Hello,

We make science kits for schools, and we would like a small solar-powered toy car that pupils of ten and over build themselves and run in the sun. There is to be no battery. Pupils should be able to see how the drive works while it runs. We expect to sell 10,000 kits a year.

We already buy a small epoxy solar panel, and the car must use it. It is 28 x 23 mm and 2.5 mm thick, with solder pads under two corners, and gives 1 V and 80 mA in full sun. In full sun the car should cross a metre of smooth table in ten seconds or less. It must still pull away when haze halves the panel's current.

Finished cars are kept in trays with pockets 110 mm long, 80 mm wide and 55 mm deep, and must fit with wires and any loose movement included. To keep postage down, a car may weigh 60 g at most.

Children lean on things: a hand pressing on the panel with 50 N must not bend anything for good. The car will also sit on sunny window sills, at up to 60 °C. It must have no sharp points or edges by EN 71-1.

A class should finish the build in one 45-minute lesson. They have small screwdrivers, and the teacher can drill a wooden block as an aid. There must be no soldering and no glue pot in the classroom; we can solder at our own bench before packing.

We are aiming at 4 euros of parts per kit. We have 15,000 euros for all the tooling together, and our toolmaker only builds simple tools that open straight, without side slides.

Could you let us have a proposal?

## Design

**What 80 milliwatts can move**

The panel decides almost everything, so I start with the force it has to produce. At about 50 g the car weighs 0.49 N. With dry plain bearings (friction 0.3, on a 1 mm shaft radius under a 15 mm wheel radius) and 0.02 for rolling, the drag is 0.49 x (0.3 x 1/15 + 0.02) = 0.02 N. A metre in ten seconds is 0.1 m/s.

An ordinary small toy motor often draws more than 100 mA unloaded, which this panel cannot give. I take a flat size 300 solar motor, 24.4 mm across and 12.5 mm long, that starts on 30 mA. I reckon with 12.5 ohm, 6.6 mN·m per ampere and 20 mA idle current. In full sun it stalls at (80 - 20) mA x 6.6 = 0.40 mN·m. In haze, at 40 mA, only 0.132 mN·m is left.

One gear pair of about 2.9:1 would then pull 0.132 x 2.88 x 0.9 / 15 = 0.023 N in haze, against 0.02 N of drag. That is no margin. A single pair of about 11:1 on a 12-tooth, module 0.5 pinion needs a wheel some 65 mm across, larger than the car is high. So there are two stages, 16:46 and 12:45, together 10.8:1. With 90% for each mesh:

- Haze: 0.132 x 10.8 x 0.81 / 15 = 0.077 N, nearly four times the drag.
- Full sun: 1.0 mN·m on the intermediate shaft and 3.5 mN·m on the rear axle at stall, or 0.23 N at the floor. The drag needs only 0.3 mN·m.
- Free speed: (1 - 0.25) V / 0.0066 / 10.8 x 15 mm = 0.16 m/s, and about 0.145 m/s with the drag.

**A frame that shows its gears**

A moulded chassis would be the largest tool in the kit and take much of the 15,000 euros. A flat floor plate would need separate brackets for every shaft. I choose two identical upright plates, 10 mm apart, laser-cut from 2 mm translucent acrylic. One cut places all the shaft holes, so the gear centres come from the machine and not from the pupil. Each plate has about 320 mm of cut. At 20 mm/s that is 16 seconds, or some 90 hours a year for 20,000 plates, with no tool. The second plate has motor holes that it doesn't use, which is cheaper than a second pattern.

The shafts run in plain 2.2 mm holes. Six ball races at even 0.20 euros would eat 1.20 of the 4 euros, and the haze figure already allows for dry friction.

The motor fixes by its face. Inside the frame its shaft would point outward, and the gears would run outside on overhung shafts. So it hangs outside one plate with its shaft pointing in. Its 6.5 mm boss sits in a 6.6 mm hole, which sets the first mesh. The rear wheel overlaps the can in side view, so the wheel's back must stand beyond it. At 21 mm from the middle it clears the can by 1.5 mm, or 1.2 mm with end play taken up. The 9 mm wheels then make the car 60 mm wide.

**Gears in a 10 mm gap**

The gears are moulded acetal, which runs dry. A 12-tooth pinion needs a profile shift of (17 - 12)/17 = 0.29 to escape undercut. I use +0.3 on both pinions and -0.3 on both wheels, so the centres stay nominal, plus 0.05 mm of play: 15.55 and 14.3 mm.

The 46-tooth wheel and the 12-tooth pinion are one piece. Its hubs span 9.1 mm of the gap, and so do the axle gear's, so the plates locate both shafts and neither needs a collar. The two discs stand 1.5 mm apart, and 0.6 mm at the worst end play. The large wheel passes close to the rear axle, so the axle gear's hub is slimmed to 3.9 mm there, leaving 0.5 mm. The axle gear is 23.2 mm across and clears the floor by 3.4 mm under 30 mm wheels. With 25 mm wheels it would clear by 0.9 mm.

**Plain wire, pushed together**

All three shafts are plain 2 mm wire, because splines or flats would cost an operation on 30,000 pieces a year. The front axle settles the diameter. A 50 N hand on the panel's middle puts 43 N on it. At the end of its sideways float, one wheel carries 18.2 N on a 24.8 mm lever to the plate: 452 N·mm / 0.785 mm³ = about 580 MPa. Hard-drawn C45 yields at 700 MPa or more and would bear that. But right above the axle it gets all 50 N, which gives about 670 MPa. If one plate carries it all, the wheel takes 26.8 N: 665 N·mm / 0.785 mm³ = about 850 MPa, and C45 may stay bent. So the front axle is music wire, which yields at about 1,500 MPa. With the hand at the panel's side edge the wheel takes 31.9 N, which gives about 1,010 MPa. At 1.8 mm that would be 1,380 MPa, too near the limit. The rear axle is the same wire, because pupils couldn't tell the two apart. The short gear shaft is C45.

Every hub has a 2.1 mm guide or a chamfered mouth, then grips over a short land so that a hand can press it home. I estimate about 90 N for the wheels, still to be tested. Polypropylene pieces are bored 1.9 mm and the two wire-mounted gears 1.93 mm. The loosest gear on the thinnest wire is 0.012 mm tight. At 60 °C acetal outgrows steel by about 0.008 mm, so 0.004 mm remains, before the acetal creeps.

The wheels are polypropylene cups of about 1.6 g. Solid ones would weigh 5.7 g each and take the car to about 66 g. The tread steps down from its parting line, so the tool needs no slides. One collar between the plates keeps the front axle in, with 8.2 mm of float. A sleeve on the gear shaft gives the fingers something to push and turn.

**Panel and leads**

The plates' top edges are stepped down 1.5 mm at the front. A 1.5 mm adhesive foam pad there holds the panel without a glue pot. The 0.8 mm leads arch over the motor's plate, dip between the plates and reach the corner solder pads through the gap under the board. They are soldered before packing.

**Order of building**

1. Screw the wired motor to its plate from inside, then press on the pinion. It is wider than the boss hole, so it must follow the motor.
2. Add the two nylon spacers and the second plate, with four tapping screws.
3. Hold the compound gear in the frame and push its shaft, with the sleeve on, through it. Do the same with the axle gear and rear axle, then the collar and front axle. A bare 2 mm wire end can pierce the palm that pushes it, so each axle first gets one of its wheels, to push on, while its other end stands in the teacher's block. Blind holes in the block set how far each shaft goes.
4. Press on the other two wheels, then stick down the pad and panel.

**Check against the brief**

- Speed: met by calculation, 0.145 m/s against 0.1.
- Pulling away in haze: met by calculation, 0.077 N against 0.02. Starting friction is to be tested.
- Pocket: met. The car is 96 mm long, 68 mm wide over both ends of the front axle's float, and about 48 mm high over the leads, against 110, 80 and 55.
- Mass: met, about 50 g against 60.
- 50 N hand: met for the axles by calculation, with about 1,010 MPa at worst against the 1,500 MPa of music wire, and for the plates, with 960 N·mm / 75 mm³ = about 13 MPa against some 70 for acrylic. This wire is harder to cut than C45; that is to be tested. The foam will squash, and whether the leads get pinched is to be tested; if so, the seat needs notches for them.
- 60 °C: not shown. The grip of gears and wheels after creep is to be tested; any that slips needs a tighter bore.
- EN 71-1: to be tested. Wheels and sleeve cover five of the six wire ends, and all are chamfered. If the sixth fails, it needs a cap.
- Drive in sight: to be tested. The large gear stands 3.3 mm above the plates, but white gears may show only faintly through tinted acrylic and then need a stronger colour.
- No battery, no soldering or glue pot in class: met.
- 45 minutes: to be tested, above all the pressing force for a ten-year-old. Too high a force means reworking the lands.
- 4 euros and 15,000 euros: not costed. The parts, and tools for seven moulded pieces, must be quoted before release. Laser-cut plates, plain holes, plain wire and slide-free tools serve them.

Some weak spots stay open. Each axle can skew 0.2/14, or 0.8 degrees, in its holes, so the car may run in a curve. With both shafts at the far sides of their holes, the second mesh has barely one tooth pair in contact, with nothing left for cutting error. Both call for closer shaft holes, still to be worked out. The large gear covers one motor screw, so changing the motor means pulling off both rear wheels, drawing the gear shaft and pulling off the pinion first.

design.py (build123d, millimetres) builds the pieces and their assembly, and ends with product, the parts list, where each made piece names the folder of its shop programs. Its other words: bodies: what moves as one, the first standing still; joins: how the copies of a body hold; joints: a tree, each at 0 in the pose drawn; stops: copies that meet at the end of a range; couples: gears, screws, belts and cables; rolls: how it runs on the floor; cables: drawn only; order: each copy with the way it comes from, and how far; show: about six seconds of the product at work; along: threaded on before the wire is fixed; yearly: how many are made in a year; spec: the ratings, loads, sizes and flows of such a product; drives: what moves each axis; tolerances: datums, sizes and fits that matter, by piece.

FILE: design.py
"""Miniature solar car kit: two acrylic side plates, a flat motor, two spur stages and a solar panel."""
import math

from build123d import *


# Shafts and fits. The shafts are plain, hard-drawn wire. Each hub grips over a short land, so that a hand can press it on.
SHAFT_D = 2
SHAFT_CHAMFER = 0.3
PRESS_BORE = 1.9  # in polypropylene, 0.1 tight on the shafts
GEAR_BORE = 1.93  # in acetal on drawn wire; still grips when the sun has warmed it
PINION_BORE = 1.94  # in acetal on the motor's ground shaft
BORE_BAND = 0.032  # plus or minus on every press bore
WIRE_UNDER = 0.026  # the most that a shaft is under size; wire drawn to h9 keeps to it
GUIDE_BORE = 2.1  # leads the shaft up to the land
LAND, AXLE_GEAR_LAND, WHEEL_LAND = 1.5, 2, 2.5  # about 90 N to press
RUN_HOLE = 2.2
LEAD_IN = 0.3  # at the mouth of every press bore
END_PLAY = 0.3  # at the near hubs of both large gears
FAR_PLAY = 0.6  # at their far hubs, where the gate leaves a vestige
DRAFT = 1

# Gears: module 0.5, 16:46 and 12:45, together 10.8:1
MODULE = 0.5
PRESSURE_ANGLE = 20
MOTOR_TEETH, LARGE_TEETH = 16, 46
SMALL_TEETH = 12
AXLE_TEETH = 45  # its rim stands out into the arch and clears the floor by 3.4
SHIFT = 0.3  # plus on the pinions, minus on the wheels
TOOTH_THINNING, ROOT_ROUND = 0.05, 0.12
MESH_PLAY = 0.05  # added to each centre distance
FIRST_CENTRES = MODULE * (MOTOR_TEETH + LARGE_TEETH) / 2 + MESH_PLAY
SECOND_CENTRES = MODULE * (SMALL_TEETH + AXLE_TEETH) / 2 + MESH_PLAY
FIRST_RATIO, SECOND_RATIO = LARGE_TEETH / MOTOR_TEETH, AXLE_TEETH / SMALL_TEETH
GEAR_FACE = 1.5
LARGE_GEAR_Y = 2.5  # its far face, from the car's middle; clears the motor screw's head
GEAR_GAP = 1.5  # between the large gear and the axle gear
GEAR_HUB_D = 4.5
SLIM_HUB_D = 3.9  # the axle gear's far hub, which passes under the large gear's teeth
GEAR_RIM, GEAR_RECESS, GEAR_FILLET = 1.5, 0.4, 0.3  # rim under the teeth, and the web's recess
PINION_FACE, PINION_HUB = 3.5, 1.5
PINION_FLOOR = 0.8  # closes the bore and stops on the motor shaft's end
SMALL_FACE = 4.5
GEAR_SHAFT_LENGTH = 23

# Side plate: x forward and y up from the rear axle
PLATE_T = 2
PLATE_GAP = 10
PLATE_REAR, PLATE_FRONT, PLATE_TOP = -26, 66, 22.5
REAR_FOOT, FRONT_FOOT = -5.5, -3.5
ARCH_REAR, ARCH_FRONT, ARCH_TOP = 10.5, 49, 6
TAIL_CUT = 7.5
CORNER_R, FRONT_R = 2, 3
SEAT_REAR, SEAT_LENGTH, SEAT_DEPTH = 31, 30.5, 1.5  # the panel's seat in the top edge
FRONT_AXLE = (55, 2)
GEAR_SHAFT_X, MOTOR_HEIGHT = -3, 13.7
GEAR_SHAFT = (GEAR_SHAFT_X, math.sqrt(SECOND_CENTRES**2 - GEAR_SHAFT_X**2))
MOTOR = (GEAR_SHAFT_X + math.sqrt(FIRST_CENTRES**2 - (GEAR_SHAFT[1] - MOTOR_HEIGHT) ** 2), MOTOR_HEIGHT)
SPACERS = [(-21.5, 19), (36, 15)]
BOSS_HOLE = 6.6  # pilots the 6.5 boss of a size 300 motor, and so sets the first mesh
MOTOR_SCREW_HOLE = 2.3
FRAME_SCREW_HOLE = 2.3  # close on the ST2.2 screws, which line the two plates up

# Spacer
SPACER_FLATS = 5.5
SPACER_PILOT = 1.75  # for ST2.2 thread-forming screws

# Wheel: z runs from the open back to the face
WHEEL_R, WHEEL_W = 15, 9
CAR_WIDTH = 60
TREAD_BLOCKS, TREAD_ROWS, TREAD_ROW, TREAD_DRAFT = 84, 3, 1.9, 0.7
GROOVE_W, GROOVE_DEPTH, GROOVE_SLANT = 0.45, 0.2, 30
PARTING, ROW_STEP = TREAD_ROWS * TREAD_ROW, 0.25  # the rows step down from the parting line, so that the tread leaves the mould
SHOULDER_Z, SIDEWALL_R, SIDEWALL_Z = 7.2, 13, 8.6
BEAD_R, GUTTER_Z = 12.5, 8.2
FACE_R, WHEEL_WALL = 11.8, 1.2
FACE_BACK, GUTTER_BACK = WHEEL_W - WHEEL_WALL, GUTTER_Z - WHEEL_WALL
RIM_BORE_R = 13.5
WINDOWS, WINDOW_IN, WINDOW_OUT, WINDOW_CORNER, SPOKE_W = 6, 4.8, 9.7, 0.6, 2.4
DIMPLE_AT, DIMPLE_D, DIMPLE_DEPTH = 3.6, 0.9, 0.4
RING_IN, RING_OUT = 1.55, 2.05
HUB_R, HUB_END, HUB_FILLET = 2.3, 0.8, 0.6
BORE_FLOOR = 7.5
RIB_W, RIB_END, RIB_WAIST = 1.1, 2.5, 6.2
WHEEL_TURN = 17

# Collar and sleeve
COLLAR_D, COLLAR_W = 5.5, 1.8
SLEEVE_LENGTH, SLEEVE_FLANGE_D, SLEEVE_FLANGE_W = 8.5, 5.4, 2.5
SLEEVE_NECK_D, SLEEVE_TIP_D = 4, 3.2
SLEEVE_BORE_DEPTH = 6.5

# Motor, size 300: face at z = 0, shaft toward +z
CAN_D, CAN_LENGTH, CAN_EDGE = 24.4, 12.5, 0.8
BOSS_D, BOSS_HEIGHT = 6.5, 0.5
MOTOR_HOLES, MOTOR_HOLE_CIRCLE, SPARE_HOLE, INDEX_HOLE_TURN = 6, 17, 1.5, 30
FACE_RING_D, SEAM_W, SEAM_DEPTH = 11, 0.3, 0.1
CRIMPS, CRIMP_W, CRIMP_DEPTH = 4, 3, 0.6  # notches in the rear lip, where it is staked over the cover
MOTOR_THREAD, MOTOR_PITCH, MOTOR_THREAD_DEPTH = 2, 0.4, 2  # M2
MOTOR_SHAFT_OUT = 6.5
CAN_WALL, CAN_FACE = 0.6, 0.8
MOTOR_BEARING_BORE, BUSH_D, BUSH_LENGTH = 2.04, 4.5, 2.5
MAGNET_BORE, MAGNET_TOP, MAGNET_LENGTH = 18.4, -2.8, 6
POLES, CORE_D, CORE_HUB_D, CORE_TOP, CORE_LENGTH = 3, 17.8, 5, -4.2, 3.2
POLE_W, POLE_SHOE, POLE_SLOT = 2.2, 1.2, 2
COIL_FROM, COIL_TO, COIL_BUILD = 2.6, 7, 1.2
COMMUTATOR_D, COMMUTATOR_TOP, COMMUTATOR_LENGTH, COMMUTATOR_SLIT = 3.4, -8.8, 2.3, 0.3
COVER_T, COVER_TURN = 1.3, 35
BRUSH_T, BRUSH_W, BRUSH_Z, BRUSH_PAST = 0.2, 1.2, -10, 1.5
TAG_AT, TAG_W, TAG_OUT = 9.5, 1.6, 1.4

# Solar panel: the board's underside at z = 0
PANEL_L, PANEL_W = 28, 23
BOARD_T, RESIN_T, RESIN_EDGE = 1, 1.5, 2.5
CELLS, CELL_T, CELL_MARGIN, CELL_SEAM = 2, 0.2, 1.8, 0.2  # two strips in series
FINGERS, FINGER_PITCH, FINGER_W, GRID_T, RIBBON_W = 11, 1.8, 0.15, 0.1, 1
SOLDER_IN, SOLDER_D, SOLDER_T = 2, 2.4, 0.5  # under the rear corners
PAD_L, PAD_W, PAD_T, PAD_CORNER = 20, 14, 1.5, 1
LEAD_D = 0.8

# Places across the car, from its middle
PLATE_IN = PLATE_GAP / 2
PLATE_OUT = PLATE_IN + PLATE_T
THRUST = PLATE_IN - FAR_PLAY  # the far hubs of both large gears end here
HUB_SPAN = PLATE_GAP - END_PLAY - FAR_PLAY  # the plates locate these gears by their hubs
AXLE_GEAR_Y = LARGE_GEAR_Y - GEAR_FACE - GEAR_GAP
COMPOUND_HUB, AXLE_GEAR_HUB = THRUST - LARGE_GEAR_Y, THRUST - AXLE_GEAR_Y  # from the far face to the far hub's end
PINION_Y = PLATE_OUT - MOTOR_SHAFT_OUT - PINION_FLOOR + PINION_FACE
WHEEL_BACK = CAR_WIDTH / 2 - WHEEL_W
AXLE_LENGTH = 2 * (WHEEL_BACK + BORE_FLOOR)
FLOAT = PLATE_GAP - COLLAR_W
FRONT_Y = -FLOAT / 2
SLEEVE_Y = -PLATE_OUT - FAR_PLAY
GEAR_SHAFT_END = SLEEVE_Y - SLEEVE_BORE_DEPTH
PANEL_X = SEAT_REAR + SEAT_LENGTH - PANEL_L / 2 - 0.1
PANEL_Z = PLATE_TOP - SEAT_DEPTH + PAD_T

# With both axles level the chassis stands nose down.
NOSE_DOWN = math.degrees(math.atan2(FRONT_AXLE[1], FRONT_AXLE[0]))
CHASSIS = Pos(0, 0, WHEEL_R) * Rot(0, NOSE_DOWN, 0)
UP = (Align.CENTER, Align.CENTER, Align.MIN)
DOWN = (Align.CENTER, Align.CENTER, Align.MAX)


def polar(radius, degrees):
    return radius * math.cos(math.radians(degrees)), radius * math.sin(math.radians(degrees))


def root_radius(teeth, shift):
    return MODULE * (teeth / 2 + shift - 1.25)


def tip_radius(teeth, shift):
    return MODULE * (teeth / 2 + shift + 1)


def gear_outline(teeth, shift):
    """Involute spur teeth, the first one on +x."""
    angle = math.radians(PRESSURE_ANGLE)
    pitch, root, tip = MODULE * teeth / 2, root_radius(teeth, shift), tip_radius(teeth, shift)
    base = pitch * math.cos(angle)
    thickness = MODULE * (math.pi / 2 + 2 * shift * math.tan(angle)) - TOOTH_THINNING
    start = max(base, root + ROOT_ROUND)

    def half_tooth(radius):
        roll = math.acos(min(base / radius, 1))
        return math.degrees(thickness / (2 * pitch) + math.tan(angle) - angle - math.tan(roll) + roll)

    radii = [start + (tip - start) * share for share in (0, 0.15, 0.4, 0.7, 1)]
    step, foot, land = 360 / teeth, half_tooth(start), half_tooth(tip)
    with BuildSketch() as outline:
        with BuildLine():
            for middle in (step * k for k in range(teeth)):
                for side in (-1, 1):
                    Spline([polar(r, middle + side * half_tooth(r)) for r in radii])
                    if base > root + ROOT_ROUND:
                        Line(polar(root + ROOT_ROUND, middle + side * foot), polar(start, middle + side * foot))
                RadiusArc(polar(tip, middle - land), polar(tip, middle + land), -tip)
                ThreePointArc(polar(root + ROOT_ROUND, middle + foot), polar(root, middle + step / 2), polar(root + ROOT_ROUND, middle + step - foot))
        make_face()
    return outline.sketch


def bore_cutter(diameter, mouth, depth):
    """A bore with its lead-in, from z = mouth over depth (negative: downward)."""
    r, way = diameter / 2, math.copysign(1, depth)
    with BuildPart() as bore:
        with BuildSketch(Plane.XZ):
            Polygon((0, mouth), (r + LEAD_IN, mouth), (r, mouth + way * LEAD_IN), (r, mouth + depth), (0, mouth + depth), align=None)
        revolve(axis=Axis.Z)
    return bore.part


def hub_bore(diameter, mouth, depth, land):
    """A guide bore from z = mouth, which narrows to the press diameter for the last of its depth."""
    way = math.copysign(1, depth)
    with BuildPart() as bore:
        add(bore_cutter(GUIDE_BORE, mouth, depth - way * (land + LEAD_IN)))
        with BuildSketch(Plane.XZ):
            end, r = mouth + depth, diameter / 2
            step = end - way * (land + LEAD_IN)
            Polygon((0, step), (GUIDE_BORE / 2, step), (r, end - way * land), (r, end), (0, end), align=None)
        revolve(axis=Axis.Z)
    return bore.part


def make_side_plate():
    seat_front, seat_floor = SEAT_REAR + SEAT_LENGTH, PLATE_TOP - SEAT_DEPTH
    corners = [  # x, y, radius
        (PLATE_REAR, PLATE_TOP, CORNER_R), (PLATE_REAR, REAR_FOOT + TAIL_CUT, CORNER_R), (PLATE_REAR + TAIL_CUT, REAR_FOOT, CORNER_R),
        (ARCH_REAR, REAR_FOOT, CORNER_R), (ARCH_REAR, ARCH_TOP, 0), (ARCH_FRONT, ARCH_TOP, FRONT_R), (ARCH_FRONT, FRONT_FOOT, FRONT_R),
        (PLATE_FRONT, FRONT_FOOT, FRONT_R), (PLATE_FRONT, PLATE_TOP, FRONT_R),
        (seat_front, PLATE_TOP, 0), (seat_front, seat_floor, 0), (SEAT_REAR, seat_floor, 0), (SEAT_REAR, PLATE_TOP, 0),
    ]
    with BuildPart() as plate:
        with BuildSketch() as outline:
            Polygon(*[corner[:2] for corner in corners], align=None)
            for x, y, radius in corners:
                if radius:
                    fillet(outline.vertices().sort_by_distance((x, y, 0))[0], radius)
        extrude(amount=PLATE_T)
        with Locations((0, 0), GEAR_SHAFT, FRONT_AXLE):
            Hole(RUN_HOLE / 2)
        with Locations(*SPACERS):
            Hole(FRAME_SCREW_HOLE / 2)
        with Locations(MOTOR):  # face of a size 300 motor
            Hole(BOSS_HOLE / 2)
            with PolarLocations(MOTOR_HOLE_CIRCLE / 2, 2):
                Hole(MOTOR_SCREW_HOLE / 2)
    return plate.part


def make_spacer():
    """Hexagon post, parted at its middle, with a pilot hole right through."""
    with BuildPart() as spacer:
        with BuildSketch():
            RegularPolygon(SPACER_FLATS / 2, 6, major_radius=False, rotation=30)
        extrude(amount=PLATE_IN, both=True, taper=DRAFT)
        for end in (-PLATE_IN, PLATE_IN):
            add(bore_cutter(SPACER_PILOT, end, -end), mode=Mode.SUBTRACT)
    return spacer.part


def shoulder_groove():
    """Every second groove of the outer tread row runs on, slanted, over the shoulder."""
    with BuildPart() as groove:
        with BuildSketch(Plane.XY.offset(PARTING)):
            with Locations((WHEEL_R, 0)):
                Rectangle(3 * (WHEEL_R - SIDEWALL_R), GROOVE_W, rotation=-GROOVE_SLANT)
        extrude(amount=WHEEL_W - PARTING)
        with BuildSketch(Plane.XZ):
            with BuildLine():
                shoulder, sidewall = (WHEEL_R - GROOVE_DEPTH, SHOULDER_Z), (SIDEWALL_R, SIDEWALL_Z - GROOVE_DEPTH)
                Polyline(sidewall, (SIDEWALL_R, WHEEL_W), (0, WHEEL_W), (0, 0), (shoulder[0], 0), shoulder)
                TangentArc(sidewall, shoulder, tangent=(1, 0))
            make_face()
        revolve(axis=Axis.Z, mode=Mode.SUBTRACT)
    return groove.part


def wheel_ribs():
    """A rib behind each spoke, scooped out between hub and rim."""
    with BuildPart() as ribs:
        with BuildSketch(Plane.XY.offset(FACE_BACK)):
            with PolarLocations(0, WINDOWS // 2, 180 / WINDOWS):
                Rectangle(2 * (RIM_BORE_R + GROOVE_DEPTH), RIB_W)
        extrude(amount=RIB_END - FACE_BACK, taper=DRAFT)
        with BuildSketch(Plane.XZ):
            with BuildLine():
                scoop = ThreePointArc((HUB_R, RIB_END), ((HUB_R + RIM_BORE_R) / 2, RIB_WAIST), (RIM_BORE_R, RIB_END))
                Line(scoop @ 0, scoop @ 1)
            make_face()
        revolve(axis=Axis.Z, mode=Mode.SUBTRACT)
    return ribs.part


def make_wheel():
    """One cup-shaped moulding: treaded rim, raised face with six windows, ribs and hub."""
    slope, row_draft = math.tan(math.radians(DRAFT)), TREAD_ROW * math.tan(math.radians(TREAD_DRAFT))
    rows = [(WHEEL_R - ROW_STEP * (TREAD_ROWS - 1 - row) - row_draft, row * TREAD_ROW) for row in range(TREAD_ROWS)]
    steps = [point for r, z in rows for point in ((r, z), (r + row_draft, z + TREAD_ROW))]
    ribs, groove = wheel_ribs(), shoulder_groove()
    with BuildPart() as wheel:
        with BuildSketch(Plane.XZ) as section:
            with BuildLine():
                shoulder, sidewall = (WHEEL_R, SHOULDER_Z), (SIDEWALL_R, SIDEWALL_Z)
                Polyline(sidewall, (BEAD_R, SIDEWALL_Z), (BEAD_R, GUTTER_Z), (FACE_R, GUTTER_Z), (FACE_R, WHEEL_W), (0, WHEEL_W),
                         (0, HUB_END), (HUB_R, HUB_END), (HUB_R + slope * (FACE_BACK - HUB_END), FACE_BACK),
                         (FACE_R - WHEEL_WALL, FACE_BACK), (FACE_R, GUTTER_BACK),
                         (RIM_BORE_R - slope * GUTTER_BACK, GUTTER_BACK), (RIM_BORE_R, 0), *steps, shoulder)
                TangentArc(sidewall, shoulder, tangent=(1, 0))
            make_face()
            for corner in ((HUB_R, FACE_BACK), (RIM_BORE_R, GUTTER_BACK)):
                fillet(section.vertices().sort_by_distance(corner)[0], HUB_FILLET)
        revolve(axis=Axis.Z)
        add(ribs)
        with BuildSketch(Plane.XY.offset(WHEEL_W)) as windows:
            Circle(WINDOW_OUT)
            RegularPolygon(WINDOW_IN, WINDOWS, major_radius=False, rotation=180 / WINDOWS, mode=Mode.SUBTRACT)
            with PolarLocations(0, WINDOWS // 2, 180 / WINDOWS):
                Rectangle(2 * FACE_R, SPOKE_W, mode=Mode.SUBTRACT)
            fillet(windows.vertices(), WINDOW_CORNER)
        extrude(amount=-WHEEL_WALL, mode=Mode.SUBTRACT)
        with BuildSketch(Plane.XY.offset(WHEEL_W)):
            Circle(RING_OUT)
            Circle(RING_IN, mode=Mode.SUBTRACT)
            with PolarLocations(DIMPLE_AT, WINDOWS):
                Circle(DIMPLE_D / 2)
        extrude(amount=-DIMPLE_DEPTH, mode=Mode.SUBTRACT)
        add(hub_bore(PRESS_BORE, HUB_END, BORE_FLOOR - HUB_END, WHEEL_LAND), mode=Mode.SUBTRACT)
        for row, (r, z) in enumerate(rows):  # each row is staggered by half a block
            with BuildSketch(Plane.XY.offset(z)):
                with PolarLocations(r, TREAD_BLOCKS, row % 2 * 180 / TREAD_BLOCKS):
                    Rectangle(2 * GROOVE_DEPTH, GROOVE_W)
            extrude(amount=TREAD_ROW, taper=TREAD_DRAFT, mode=Mode.SUBTRACT)
        with PolarLocations(0, TREAD_BLOCKS // 2, 180 / TREAD_BLOCKS):
            add(groove, mode=Mode.SUBTRACT)
        with BuildSketch(Plane.XY.offset(PARTING)):  # the grooves between them run out at the shoulder
            with PolarLocations(WHEEL_R, TREAD_BLOCKS // 2, -180 / TREAD_BLOCKS):
                Rectangle(2 * GROOVE_DEPTH, GROOVE_W)
        extrude(amount=WHEEL_W - PARTING, mode=Mode.SUBTRACT)
    return wheel.part


def make_motor_pinion():
    teeth = gear_outline(MOTOR_TEETH, SHIFT)
    with BuildPart() as pinion:
        extrude(teeth, amount=PINION_FACE)
        Cylinder(GEAR_HUB_D / 2, PINION_HUB, align=DOWN)
        fillet(pinion.edges().filter_by(GeomType.CIRCLE).sort_by_distance((0, 0, 0))[0], GEAR_FILLET)
        add(hub_bore(PINION_BORE, -PINION_HUB, PINION_HUB + PINION_FACE - PINION_FLOOR, LAND), mode=Mode.SUBTRACT)
    return pinion.part


def gear_wheel(teeth, far_hub_d, far_hub):
    """A toothed disc with a recessed web, on a hub that reaches from plate to plate. z runs from the disc's far face to the near plate."""
    outline, rim_r = gear_outline(teeth, -SHIFT), root_radius(teeth, -SHIFT) - GEAR_RIM
    far_r, near_r, near_end = far_hub_d / 2, GEAR_HUB_D / 2, HUB_SPAN - far_hub
    tip_r = far_r - (far_hub + GEAR_RECESS) * math.tan(math.radians(DRAFT))
    with BuildPart() as wheel:
        extrude(outline, amount=GEAR_FACE)
        Cylinder(rim_r, GEAR_RECESS, align=UP, mode=Mode.SUBTRACT)
        with BuildSketch(Plane.XZ):
            Polygon((0, -far_hub), (tip_r, -far_hub), (far_r, GEAR_RECESS), (near_r, GEAR_RECESS), (near_r, near_end), (0, near_end), align=None)
        revolve(axis=Axis.Z)
        fillet(wheel.edges().filter_by_position(Axis.Z, GEAR_RECESS - 0.01, GEAR_RECESS + 0.01), GEAR_FILLET)
    return wheel.part


def make_compound_gear():
    large, small = gear_wheel(LARGE_TEETH, GEAR_HUB_D, COMPOUND_HUB), gear_outline(SMALL_TEETH, SHIFT)
    with BuildPart() as gear:
        add(large)
        extrude(Plane.XY.offset(GEAR_FACE) * small, amount=SMALL_FACE)
        add(hub_bore(GEAR_BORE, HUB_SPAN - COMPOUND_HUB, -HUB_SPAN, LAND), mode=Mode.SUBTRACT)
    return gear.part


def make_axle_gear():
    disc = gear_wheel(AXLE_TEETH, SLIM_HUB_D, AXLE_GEAR_HUB)
    with BuildPart() as gear:
        add(disc)
        fillet(gear.edges().filter_by(GeomType.CIRCLE).sort_by_distance((0, 0, GEAR_FACE))[0], GEAR_FILLET)
        add(hub_bore(GEAR_BORE, HUB_SPAN - AXLE_GEAR_HUB, -HUB_SPAN, AXLE_GEAR_LAND), mode=Mode.SUBTRACT)
    return gear.part


def wire_shaft(length):
    with BuildPart() as shaft:
        Cylinder(SHAFT_D / 2, length, align=UP)
        chamfer(shaft.edges().filter_by(GeomType.CIRCLE), SHAFT_CHAMFER)
    return shaft.part


def make_rear_axle():
    return wire_shaft(AXLE_LENGTH)


def make_front_axle():
    return wire_shaft(AXLE_LENGTH)


def make_gear_shaft():
    return wire_shaft(GEAR_SHAFT_LENGTH)


def make_collar():
    with BuildPart() as collar:
        Cylinder(COLLAR_D / 2, COLLAR_W, align=UP)
        fillet(collar.edges().sort_by(Axis.Z)[-1], LEAD_IN)
        for mouth, depth in ((0, COLLAR_W), (COLLAR_W, -COLLAR_W)):
            add(bore_cutter(PRESS_BORE, mouth, depth), mode=Mode.SUBTRACT)
    return collar.part


def make_sleeve():
    flange_r = SLEEVE_FLANGE_D / 2
    with BuildPart() as sleeve:
        with BuildSketch(Plane.XZ) as section:
            Polygon((0, 0), (flange_r, 0), (flange_r, SLEEVE_FLANGE_W), (SLEEVE_NECK_D / 2, SLEEVE_FLANGE_W),
                    (SLEEVE_TIP_D / 2, SLEEVE_LENGTH), (0, SLEEVE_LENGTH), align=None)
            for corner in ((flange_r, SLEEVE_FLANGE_W), (SLEEVE_TIP_D / 2, SLEEVE_LENGTH)):
                fillet(section.vertices().sort_by_distance(corner)[0], LEAD_IN)
        revolve(axis=Axis.Z)
        add(hub_bore(PRESS_BORE, 0, SLEEVE_BORE_DEPTH, LAND), mode=Mode.SUBTRACT)
    return sleeve.part


def make_pad():
    with BuildPart() as pad:
        with BuildSketch():
            RectangleRounded(PAD_L, PAD_W, PAD_CORNER)
        extrude(amount=PAD_T)
    return pad.part


def pan_screw(d, length, head_d, head_h, crown_d, tip_d, tip_length):
    """Pan head with a cross recess; the shank points to -z."""
    with BuildPart() as screw:
        with BuildSketch(Plane.XZ):
            with BuildLine():
                rim, crown = (head_d / 2, head_h / 2), (crown_d / 2, head_h)
                Polyline(crown, (0, head_h), (0, -length), (tip_d / 2, -length), (d / 2, tip_length - length), (d / 2, 0), (head_d / 2, 0), rim)
                TangentArc(rim, crown, tangent=(0, 1))
            make_face()
        revolve(axis=Axis.Z)
        for plane in (Plane.XZ, Plane.YZ):
            with BuildSketch(plane):
                Polygon((-0.3 * head_d, head_h), (-0.08 * head_d, 0.3 * head_h), (0.08 * head_d, 0.3 * head_h), (0.3 * head_d, head_h), align=None)
            extrude(amount=0.07 * head_d, both=True, mode=Mode.SUBTRACT)
    return screw.part


def make_frame_screw():
    return pan_screw(d=2.2, length=6.5, head_d=4.2, head_h=1.8, crown_d=2.8, tip_d=0.4, tip_length=1.8)


def make_motor_screw():
    return pan_screw(d=MOTOR_THREAD, length=4, head_d=4, head_h=1.6, crown_d=2.4, tip_d=1.5, tip_length=0.25)


# The motor and the panel are bought whole; their parts are drawn to show what is inside.
def make_motor_can():
    with BuildPart() as can:
        Cylinder(CAN_D / 2, CAN_LENGTH, align=DOWN)
        fillet(can.edges().sort_by(Axis.Z)[-1], CAN_EDGE)
        fillet(can.edges().sort_by(Axis.Z)[0], CAN_WALL / 2)
        with Locations((0, 0, -CAN_FACE)):
            Cylinder(CAN_D / 2 - CAN_WALL, CAN_LENGTH, align=DOWN, mode=Mode.SUBTRACT)
        with Locations((0, 0, BOSS_HEIGHT)):
            Cylinder(BOSS_D / 2, BUSH_LENGTH, align=DOWN)
        Hole(BUSH_D / 2)
        with PolarLocations(MOTOR_HOLE_CIRCLE / 2, MOTOR_HOLES):
            Hole(SPARE_HOLE / 2)
        with Locations(polar(MOTOR_HOLE_CIRCLE / 2, INDEX_HOLE_TURN)):
            Hole(SPARE_HOLE / 2)
        with BuildSketch(Plane.XZ):
            with Locations((FACE_RING_D / 2, 0)):
                Rectangle(SEAM_W, 2 * SEAM_DEPTH)
            with Locations((CAN_D / 2, COVER_T - CAN_LENGTH)):
                Rectangle(2 * SEAM_DEPTH, SEAM_W)
        revolve(axis=Axis.Z, mode=Mode.SUBTRACT)
        with BuildSketch(Plane.XY.offset(-CAN_LENGTH)):
            with PolarLocations(CAN_D / 2, CRIMPS, COVER_TURN):
                Rectangle(4 * CAN_WALL, CRIMP_W)
        extrude(amount=CRIMP_DEPTH, mode=Mode.SUBTRACT)
        with PolarLocations(MOTOR_HOLE_CIRCLE / 2, 2):  # two holes have drawn, tapped collars
            Cylinder(MOTOR_THREAD / 2 + CAN_WALL, MOTOR_THREAD_DEPTH, align=DOWN)
            Hole(MOTOR_THREAD / 2)
    return can.part


def make_motor_bush():
    with BuildPart() as bush:
        with Locations((0, 0, BOSS_HEIGHT)):
            Cylinder(BUSH_D / 2, BUSH_LENGTH, align=DOWN)
        Hole(MOTOR_BEARING_BORE / 2)
    return bush.part


def make_motor_magnet():
    with BuildPart() as magnet:
        with BuildSketch(Plane.XY.offset(MAGNET_TOP)):
            Circle(CAN_D / 2 - CAN_WALL)
            Circle(MAGNET_BORE / 2, mode=Mode.SUBTRACT)
        extrude(amount=-MAGNET_LENGTH)
    return magnet.part


def make_motor_cover():
    """End cover with the rear bearing and the slots that hold the brushes."""
    with BuildPart() as cover:
        with BuildSketch(Plane.XY.offset(-CAN_LENGTH)):
            Circle(CAN_D / 2 - CAN_WALL)
            Circle(MOTOR_BEARING_BORE / 2, mode=Mode.SUBTRACT)
            with Locations((0, TAG_AT)), GridLocations(COMMUTATOR_D + BRUSH_T, 0, 2, 1):
                Rectangle(BRUSH_T, TAG_W, mode=Mode.SUBTRACT)
        extrude(amount=COVER_T)
        with Locations((0, 0, -CAN_LENGTH)):
            Cylinder(BOSS_D / 2, BOSS_HEIGHT, align=DOWN)
    return cover.part


def make_motor_brush():
    """A leaf on the commutator, ending in a solder tag outside the cover."""
    with BuildPart() as brush:
        with BuildSketch(Plane.YZ):
            with Locations((-BRUSH_PAST, BRUSH_Z)):
                Rectangle(BRUSH_PAST + TAG_AT + TAG_W / 2, BRUSH_W, align=(Align.MIN, Align.CENTER))
            with Locations((TAG_AT, BRUSH_Z)):
                Rectangle(TAG_W, CAN_LENGTH + TAG_OUT + BRUSH_Z, align=(Align.CENTER, Align.MAX))
        extrude(amount=BRUSH_T / 2, both=True)
    return brush.part


def make_motor_armature():
    # shaft and three-pole stack of laminations, drawn as one solid
    with BuildPart() as armature:
        with BuildSketch(Plane.XY.offset(CORE_TOP)):
            Circle(CORE_D / 2)
            Circle(CORE_D / 2 - POLE_SHOE, mode=Mode.SUBTRACT)
            with PolarLocations(CORE_D / 2, POLES, 180 / POLES):
                Rectangle(4 * POLE_SHOE, POLE_SLOT, mode=Mode.SUBTRACT)
            with PolarLocations(0, POLES):
                Rectangle((CORE_D - POLE_SHOE) / 2, POLE_W, align=(Align.MIN, Align.CENTER))
            Circle(CORE_HUB_D / 2)
        extrude(amount=-CORE_LENGTH)
        with Locations((0, 0, CORE_TOP)):  # thrust collar behind the bush
            Cylinder(COMMUTATOR_D / 2, BOSS_HEIGHT - BUSH_LENGTH - CORE_TOP - 0.1, align=UP)
        with Locations((0, 0, MOTOR_SHAFT_OUT)):
            Cylinder(SHAFT_D / 2, MOTOR_SHAFT_OUT + CAN_LENGTH - 0.1, align=DOWN)
        chamfer(armature.edges().sort_by(Axis.Z)[-1], SHAFT_CHAMFER)
    return armature.part


def make_motor_coil():
    with BuildPart() as coil:
        with BuildSketch(Plane.YZ.offset(COIL_FROM)):
            with Locations((0, CORE_TOP - CORE_LENGTH / 2)):
                RectangleRounded(POLE_W + 2 * COIL_BUILD, CORE_LENGTH + 2 * COIL_BUILD, COIL_BUILD)
                Rectangle(POLE_W, CORE_LENGTH, mode=Mode.SUBTRACT)
        extrude(amount=COIL_TO - COIL_FROM)
    return coil.part


def make_motor_commutator():
    with BuildPart() as commutator:
        with BuildSketch(Plane.XY.offset(COMMUTATOR_TOP)):
            Circle(COMMUTATOR_D / 2)
            Circle(SHAFT_D / 2, mode=Mode.SUBTRACT)
            with PolarLocations(COMMUTATOR_D / 2, POLES):
                Rectangle(2 * COMMUTATOR_SLIT, COMMUTATOR_SLIT, mode=Mode.SUBTRACT)
        extrude(amount=-COMMUTATOR_LENGTH)
    return commutator.part


def make_panel_board():
    with BuildPart() as board:
        Box(PANEL_L, PANEL_W, BOARD_T, align=UP)
        with Locations((SOLDER_IN - PANEL_L / 2, 0)), GridLocations(0, PANEL_W - 2 * SOLDER_IN, 1, 2):
            Cylinder(SOLDER_D / 2, SOLDER_T, align=DOWN)
    return board.part


def make_panel_cells():
    # lapped silicon strips, drawn as one sheet with a seam
    length, width = PANEL_L - 2 * CELL_MARGIN, PANEL_W - 2 * CELL_MARGIN
    with BuildPart() as cells:
        with Locations((0, 0, BOARD_T)):
            Box(length, width, CELL_T, align=UP)
        with Locations((0, 0, BOARD_T + CELL_T)), GridLocations(length / CELLS, 0, CELLS - 1, 1):
            Box(CELL_SEAM, width, CELL_T / 2, align=DOWN, mode=Mode.SUBTRACT)
    return cells.part


def make_panel_grid():
    """Collector fingers and the ribbon that gathers them at the rear edge."""
    length = PANEL_L - 2 * CELL_MARGIN
    with BuildPart() as grid:
        with BuildSketch(Plane.XY.offset(BOARD_T + CELL_T)):
            with GridLocations(0, FINGER_PITCH, 1, FINGERS):
                Rectangle(length, FINGER_W)
            with Locations(((RIBBON_W - length) / 2, 0)):
                Rectangle(RIBBON_W, PANEL_W - 2 * CELL_MARGIN)
        extrude(amount=GRID_T)
    return grid.part


def make_panel_resin():
    """Clear epoxy, domed toward all four edges."""
    with BuildPart() as resin:
        for plane, span, across, mode in ((Plane.XZ, PANEL_L, PANEL_W, Mode.ADD), (Plane.YZ, PANEL_W, PANEL_L, Mode.INTERSECT)):
            with BuildSketch(plane):
                with BuildLine():
                    foot, crown = (span / 2, BOARD_T), (span / 2 - RESIN_EDGE, BOARD_T + RESIN_T)
                    Line((0, BOARD_T), foot)
                    Line((0, BOARD_T + RESIN_T), crown)
                    TangentArc(crown, foot, tangent=(1, 0))
                    mirror(about=Plane.YZ)
                make_face()
            extrude(amount=across, both=True, mode=mode)
        add([make_panel_cells(), make_panel_grid()], mode=Mode.SUBTRACT)
    return resin.part


def across(hole, y, turn=0, away=False):
    """A place on the axis through a hole of the plates; the piece's z points to -y, or away to +y."""
    return CHASSIS * Pos(hole[0], y, hole[1]) * Rot(90, 0, 0) * Rot(0, 0, turn) * Rot(180 * away, 0, 0)


def spot(x, y, z):
    """A point of the chassis, in the product's frame."""
    return list((CHASSIS * Pos(x, y, z)).position)


def meshed(mate, hole, mate_teeth, teeth):
    """How far a gear is turned so that a gap meets its mate's tooth."""
    line = math.degrees(math.atan2(hole[1] - mate[1], hole[0] - mate[0]))
    return line + 180 + (line * mate_teeth + 180) / teeth


REAR_AXLE = (0, 0)
AXLES = [(REAR_AXLE, 0), (FRONT_AXLE, FRONT_Y)]
MOTOR_SCREWS = [(MOTOR[0] + side * MOTOR_HOLE_CIRCLE / 2, MOTOR[1]) for side in (-1, 1)]
BRUSH_X = (COMMUTATOR_D + BRUSH_T) / 2
MOTOR_PLACE = across(MOTOR, PLATE_OUT)
COVER_PLACE = MOTOR_PLACE * Rot(0, 0, COVER_TURN)
PANEL_PLACE = CHASSIS * Pos(PANEL_X, 0, PANEL_Z)

if __name__ == "__main__":
    plate, spacer, wheel = make_side_plate(), make_spacer(), make_wheel()
    frame_screw, motor_screw, brush, coil = make_frame_screw(), make_motor_screw(), make_motor_brush(), make_motor_coil()
    assembly = Compound(children=[
        *[across(REAR_AXLE, y) * plate for y in (PLATE_OUT, -PLATE_IN)],  # Side plate
        *[across(hole, 0, 30) * spacer for hole in SPACERS],  # Spacer
        *[across(hole, side * PLATE_OUT, 30, side > 0) * frame_screw for side in (1, -1) for hole in SPACERS],  # Frame screw
        MOTOR_PLACE * make_motor_can(),  # Motor can-1
        MOTOR_PLACE * make_motor_bush(),  # Motor bush-1
        MOTOR_PLACE * make_motor_magnet(),  # Motor magnet-1
        COVER_PLACE * make_motor_cover(),  # Motor cover-1
        *[COVER_PLACE * Pos(x, 0, 0) * brush for x in (-BRUSH_X, BRUSH_X)],  # Motor brush
        MOTOR_PLACE * make_motor_armature(),  # Motor armature-1
        *[MOTOR_PLACE * Rot(0, 0, 360 / POLES * k) * coil for k in range(POLES)],  # Motor coil
        MOTOR_PLACE * Rot(0, 0, 180 / POLES) * make_motor_commutator(),  # Motor commutator-1
        *[across(hole, PLATE_IN) * motor_screw for hole in MOTOR_SCREWS],  # Motor screw
        across(MOTOR, PINION_Y, meshed(GEAR_SHAFT, MOTOR, LARGE_TEETH, MOTOR_TEETH)) * make_motor_pinion(),  # Motor pinion-1
        across(GEAR_SHAFT, GEAR_SHAFT_END, away=True) * make_gear_shaft(),  # Gear shaft-1
        across(GEAR_SHAFT, LARGE_GEAR_Y) * make_compound_gear(),  # Compound gear-1
        across(GEAR_SHAFT, SLEEVE_Y) * make_sleeve(),  # Sleeve-1
        across(REAR_AXLE, AXLE_LENGTH / 2) * make_rear_axle(),  # Rear axle-1
        across(REAR_AXLE, AXLE_GEAR_Y, meshed(GEAR_SHAFT, REAR_AXLE, SMALL_TEETH, AXLE_TEETH)) * make_axle_gear(),  # Axle gear-1
        across(FRONT_AXLE, FRONT_Y + AXLE_LENGTH / 2) * make_front_axle(),  # Front axle-1
        across(FRONT_AXLE, FRONT_Y - COLLAR_W / 2, away=True) * make_collar(),  # Collar-1
        *[across(hole, y + side * WHEEL_BACK, WHEEL_TURN, side > 0) * wheel for hole, y in AXLES for side in (-1, 1)],  # Wheel
        PANEL_PLACE * Pos(0, 0, -PAD_T) * make_pad(),  # Pad-1
        PANEL_PLACE * make_panel_board(),  # Panel board-1
        PANEL_PLACE * make_panel_cells(),  # Panel cells-1
        PANEL_PLACE * make_panel_grid(),  # Panel grid-1
        PANEL_PLACE * make_panel_resin(),  # Panel resin-1
    ])

# Ratings in full sun, from catalogue values for a panel and a motor of these sizes
VOLTS, AMPS = 1, 0.08
MOTOR_OHMS, TORQUE_CONSTANT, IDLE_AMPS, MESH_EFFICIENCY = 12.5, 0.0066, 0.02, 0.9
RATIO = FIRST_RATIO * SECOND_RATIO
STALL_NM = (min(AMPS, VOLTS / MOTOR_OHMS) - IDLE_AMPS) * TORQUE_CONSTANT * RATIO * MESH_EFFICIENCY**2  # a pull of 0.23 N
FREE_SPEED = math.degrees((VOLTS - IDLE_AMPS * MOTOR_OHMS) / TORQUE_CONSTANT) / RATIO  # 0.16 m/s

SOLAR_MOTOR = "size 300 brushed DC solar motor 24.4 x 12.5, 2 mm shaft, 1 V 0.08 W, starts on 30 mA"
SOLAR_PANEL = "epoxy solar panel 28 x 23, 1 V 80 mA"
STATOR = ["Motor can-1", "Motor bush-1", "Motor magnet-1", "Motor cover-1", "Motor brush-1", "Motor brush-2"]
ROTOR = ["Motor armature-1", "Motor coil-1", "Motor coil-2", "Motor coil-3", "Motor commutator-1"]
PANEL = ["Panel board-1", "Panel cells-1", "Panel grid-1", "Panel resin-1"]
PRESS_LANDS = {  # bore, and z of the land's middle
    "Motor pinion": (PINION_BORE, PINION_FACE - PINION_FLOOR - LAND / 2),
    "Compound gear": (GEAR_BORE, LAND / 2 - COMPOUND_HUB),
    "Axle gear": (GEAR_BORE, AXLE_GEAR_LAND / 2 - AXLE_GEAR_HUB),
    "Wheel": (PRESS_BORE, BORE_FLOOR - WHEEL_LAND / 2),
    "Collar": (PRESS_BORE, COLLAR_W / 2),
    "Sleeve": (PRESS_BORE, SLEEVE_BORE_DEPTH - LAND / 2),
}
WIRES = {"Rear axle": AXLE_LENGTH, "Front axle": AXLE_LENGTH, "Gear shaft": GEAR_SHAFT_LENGTH}
NEAR, FAR, ABOVE = [0, -1, 0], [0, 1, 0], list((Rot(0, NOSE_DOWN, 0) * Pos(0, 0, 1)).position)

OUT_OF_MESH = list((Vector(spot(0, 0, 0)) - Vector(spot(GEAR_SHAFT[0], 0, GEAR_SHAFT[1]))).normalized())


def axis(name, body, hole):
    return {"name": name, "type": "hinge", "on": "chassis", "moves": body, "at": spot(hole[0], 0, hole[1]), "axis": FAR}


def lead(side, colour, way):
    """A lead from a brush tag, along its way over the chassis, to the solder pad on that side of the panel."""
    tag = (COVER_PLACE * Pos(side * BRUSH_X, TAG_AT + TAG_W / 2, -CAN_LENGTH - TAG_OUT / 2)).position
    pad = (PANEL_PLACE * Pos(SOLDER_IN - PANEL_L / 2, side * (PANEL_W - 2 * SOLDER_IN - SOLDER_D) / 2, -SOLDER_T)).position
    points = [tag, *(Vector(spot(*point)) for point in way), pad]
    headings = [((b - p).normalized() + (p - a).normalized()).normalized() for a, p, b in zip(points, points[1:], points[2:])]
    headings = [Vector(math.cos(math.radians(90 + COVER_TURN)), 0, math.sin(math.radians(90 + COVER_TURN))), *headings, Vector(0, side, 0)]
    return {"d": LEAD_D, "finish": colour, "through": [["chassis", list(p), list(h)] for p, h in zip(points, headings)]}


RED_WAY = [(5, 20, 25), (8.5, 17, 27.5), (14, 13, 31.5), (19.5, 8.5, 33), (22.5, 3.5, 29), (24.5, -0.5, 20.5),
           (29.5, -1, 19.5), (34, -3.5, 21.6), (35, -6.5, 21.8)]
BLACK_WAY = [(7, 19, 26), (10.5, 13, 28.5), (14, 7, 30), (16.5, 2, 27.5), (17.5, -1.5, 19), (21, -2.5, 15), (26, -2, 15),
             (31, 0.5, 19), (34, 3.5, 21.6), (35, 6.5, 21.8)]

product = {
    "name": "DIY solar toy car",
    "yearly": 10000,
    "pieces": {
        "Side plate": {"folder": "side_plate", "material": "acrylic", "finish": "#80ff00 clear plastic"},
        "Spacer": {"folder": "spacer", "material": "PA6", "finish": "#ecebe0 plastic"},
        "Wheel": {"folder": "wheel", "material": "PP", "finish": "#262628 plastic"},
        "Motor pinion": {"folder": "motor_pinion", "material": "acetal (POM)", "finish": "white plastic"},
        "Compound gear": {"folder": "compound_gear", "material": "acetal (POM)", "finish": "white plastic"},
        "Axle gear": {"folder": "axle_gear", "material": "acetal (POM)", "finish": "white plastic"},
        "Rear axle": {"folder": "rear_axle", "material": "spring steel (music wire)", "finish": "nickel"},  # as the front one, so that a swap does no harm
        "Front axle": {"folder": "front_axle", "material": "spring steel (music wire)", "finish": "nickel"},
        "Gear shaft": {"folder": "gear_shaft", "material": "steel C45", "finish": "nickel"},
        "Collar": {"folder": "collar", "material": "PP", "finish": "#ff9a1a plastic"},
        "Sleeve": {"folder": "sleeve", "material": "PP", "finish": "black plastic"},
        "Pad": {"folder": "pad", "material": "foam", "finish": "white foam"},
        "Frame screw": {"bought": "TAPPING 2.2x6.5", "finish": "blackened steel"},
        "Motor screw": {"bought": "ISO7045 M2x4", "finish": "zinc steel"},
        "Motor can": {"bought": SOLAR_MOTOR, "material": "steel", "finish": "zinc steel", "grams": 7.2, "threads": [
            {"male": False, "d": MOTOR_THREAD, "pitch": MOTOR_PITCH, "from": [x, 0, 0], "to": [x, 0, -MOTOR_THREAD_DEPTH]}
            for x in (-MOTOR_HOLE_CIRCLE / 2, MOTOR_HOLE_CIRCLE / 2)]},
        "Motor bush": {"bought": SOLAR_MOTOR, "material": "sintered bronze", "finish": "bronze", "grams": 0.2},
        "Motor magnet": {"bought": SOLAR_MOTOR, "material": "ferrite", "finish": "dark grey", "grams": 4.2},
        "Motor cover": {"bought": SOLAR_MOTOR, "material": "PA6", "finish": "light grey plastic", "grams": 0.9},
        "Motor brush": {"bought": SOLAR_MOTOR, "material": "phosphor bronze", "finish": "brass"},
        "Motor armature": {"bought": SOLAR_MOTOR, "material": "steel", "finish": "steel", "grams": 3.4},
        "Motor coil": {"bought": SOLAR_MOTOR, "material": "copper", "finish": "copper", "grams": 0.8},
        "Motor commutator": {"bought": SOLAR_MOTOR, "material": "copper", "finish": "copper", "grams": 0.1},
        "Panel board": {"bought": SOLAR_PANEL, "material": "FR4", "finish": "#201a18 plastic", "grams": 1.4},
        "Panel cells": {"bought": SOLAR_PANEL, "material": "silicon", "finish": "#14161f plastic", "grams": 0.25},
        "Panel grid": {"bought": SOLAR_PANEL, "material": "copper", "finish": "silver", "grams": 0.05},
        "Panel resin": {"bought": SOLAR_PANEL, "material": "epoxy", "finish": "#181a26 clear plastic", "grams": 1},
    },
    "bodies": {
        "chassis": ["Side plate-1", "Side plate-2"],
        "rear wheels": ["Rear axle-1", "Axle gear-1", "Wheel-1", "Wheel-2"],
        "front wheels": ["Front axle-1", "Collar-1", "Wheel-3", "Wheel-4"],
        "countershaft": ["Gear shaft-1", "Compound gear-1", "Sleeve-1"],
        "rotor": [*ROTOR, "Motor pinion-1"],
    },
    "joins": [
        ["Motor pinion-1", "Motor armature-1", "press"],
        *[[copy, "Gear shaft-1", "press"] for copy in ("Compound gear-1", "Sleeve-1")],
        *[[copy, "Rear axle-1", "press"] for copy in ("Axle gear-1", "Wheel-1", "Wheel-2")],
        *[[copy, "Front axle-1", "press"] for copy in ("Collar-1", "Wheel-3", "Wheel-4")],
        *[["Pad-1", copy, "glue"] for copy in ("Side plate-1", "Side plate-2", "Panel board-1")],  # the foam tape's own adhesive
        *[[copy, "Panel board-1", "glue"] for copy in ("Panel cells-1", "Panel resin-1")],
    ],
    "tolerances": {
        **{piece: {"features": [{"at": [bore / 2, 0, z], "size": [-BORE_BAND, BORE_BAND]}]} for piece, (bore, z) in PRESS_LANDS.items()},
        **{piece: {"features": [{"at": [SHAFT_D / 2, 0, length / 2], "size": [-WIRE_UNDER, 0]}]} for piece, length in WIRES.items()},
    },
    "joints": [
        axis("rear axle", "rear wheels", REAR_AXLE),
        {**axis("front axle", "front wheels", FRONT_AXLE), "type": "turn-slide", "range": {"slide": [0, FLOAT]}},
        axis("gear shaft", "countershaft", GEAR_SHAFT),
        axis("motor", "rotor", MOTOR),
    ],
    "stops": [
        {"joint": "front axle.slide", "at": 0, "between": ["Collar-1", "Side plate-2"]},
        {"joint": "front axle.slide", "at": FLOAT, "between": ["Collar-1", "Side plate-1"]},
    ],
    "couples": [
        {"follows": "gear shaft", "drive": "rear axle", "ratio": -SECOND_RATIO, "between": ["Compound gear-1", "Axle gear-1"]},
        {"follows": "motor", "drive": "gear shaft", "ratio": -FIRST_RATIO, "between": ["Motor pinion-1", "Compound gear-1"]},
    ],
    "drives": [{"joint": "rear axle", "by": ["Motor can-1", "Motor armature-1"], "brake": False, "speed": FREE_SPEED,
                "rated": STALL_NM / 2, "peak": STALL_NM}],
    "rolls": {"along": [1, 0, 0], "driven_by": "rear axle",
              "wheels": [["rear axle", "Wheel-1"], ["rear axle", "Wheel-2"], ["front axle.turn", "Wheel-3"], ["front axle.turn", "Wheel-4"]]},
    # One rail: the panel gives 1 V and 80 mA straight to the motor's brushes, plus by the red lead and minus by
    # the black one, both 30 AWG and soldered at each end. There is no switch, driver or sensor: shade stops the car.
    "cables": [lead(-1, "red plastic", RED_WAY), lead(1, "black plastic", BLACK_WAY)],
    "order": [
        {"put": ["Side plate-1"]},
        {"put": STATOR + ROTOR, "from": FAR, "travel": 20},  # the panel already hangs on its leads
        {"put": ["Motor screw-1", "Motor screw-2"], "from": NEAR, "travel": 15},
        {"put": ["Motor pinion-1"], "from": NEAR, "travel": 15},
        {"put": ["Spacer-1", "Spacer-2"], "from": NEAR, "travel": 15},
        {"put": ["Frame screw-1", "Frame screw-2"], "from": FAR, "travel": 25},
        {"put": ["Side plate-2"], "from": NEAR, "travel": 15},
        {"put": ["Frame screw-3", "Frame screw-4"], "from": NEAR, "travel": 20},
        # Each gear, and the collar, is held in the closed frame, and its shaft is pushed through; a block backs the far plate.
        # Blind holes in the block stop all three shafts: the sleeve only just meets the near plate, and the rear wheel clears the motor.
        {"put": ["Compound gear-1"], "path": [[-2, 0, 0], [0, 0, 25]]},
        {"group": "gear shaft", "steps": [{"put": ["Gear shaft-1"]}, {"put": ["Sleeve-1"], "from": NEAR, "travel": 10}]},
        {"put": ["@gear shaft"], "from": NEAR, "travel": 20},
        {"put": ["Axle gear-1"], "from": OUT_OF_MESH, "travel": 25},
        {"group": "rear axle", "steps": [{"put": ["Rear axle-1"]}, {"put": ["Wheel-1"], "from": NEAR, "travel": 15}]},
        {"put": ["@rear axle"], "from": NEAR, "travel": 40},  # pushed by its wheel; a bare end can pierce the palm
        {"put": ["Collar-1"], "from": [1, 0, 0], "travel": 20},
        {"group": "front axle", "steps": [{"put": ["Front axle-1"]}, {"put": ["Wheel-3"], "from": NEAR, "travel": 15}]},
        {"put": ["@front axle"], "from": NEAR, "travel": 40},
        {"put": ["Wheel-2", "Wheel-4"], "from": FAR, "travel": 15},  # each wheel bottoms on its axle, whose other end is backed
        {"put": ["Pad-1"], "from": ABOVE, "travel": 15},
        {"put": PANEL, "from": ABOVE, "travel": 15},
    ],
    "show": [{"move": {"rear axle": 180}, "seconds": 2}, {"move": {"rear axle": 720}, "seconds": 4, "steady": True}],
    "spec": {"size": [92, 62, None], "grams": 50, "volts": VOLTS, "watts": VOLTS * AMPS,
             "loads": [{"on": f"Side plate-{n}", "newtons": 25, "way": [0, 0, -1]} for n in (1, 2)]},
}
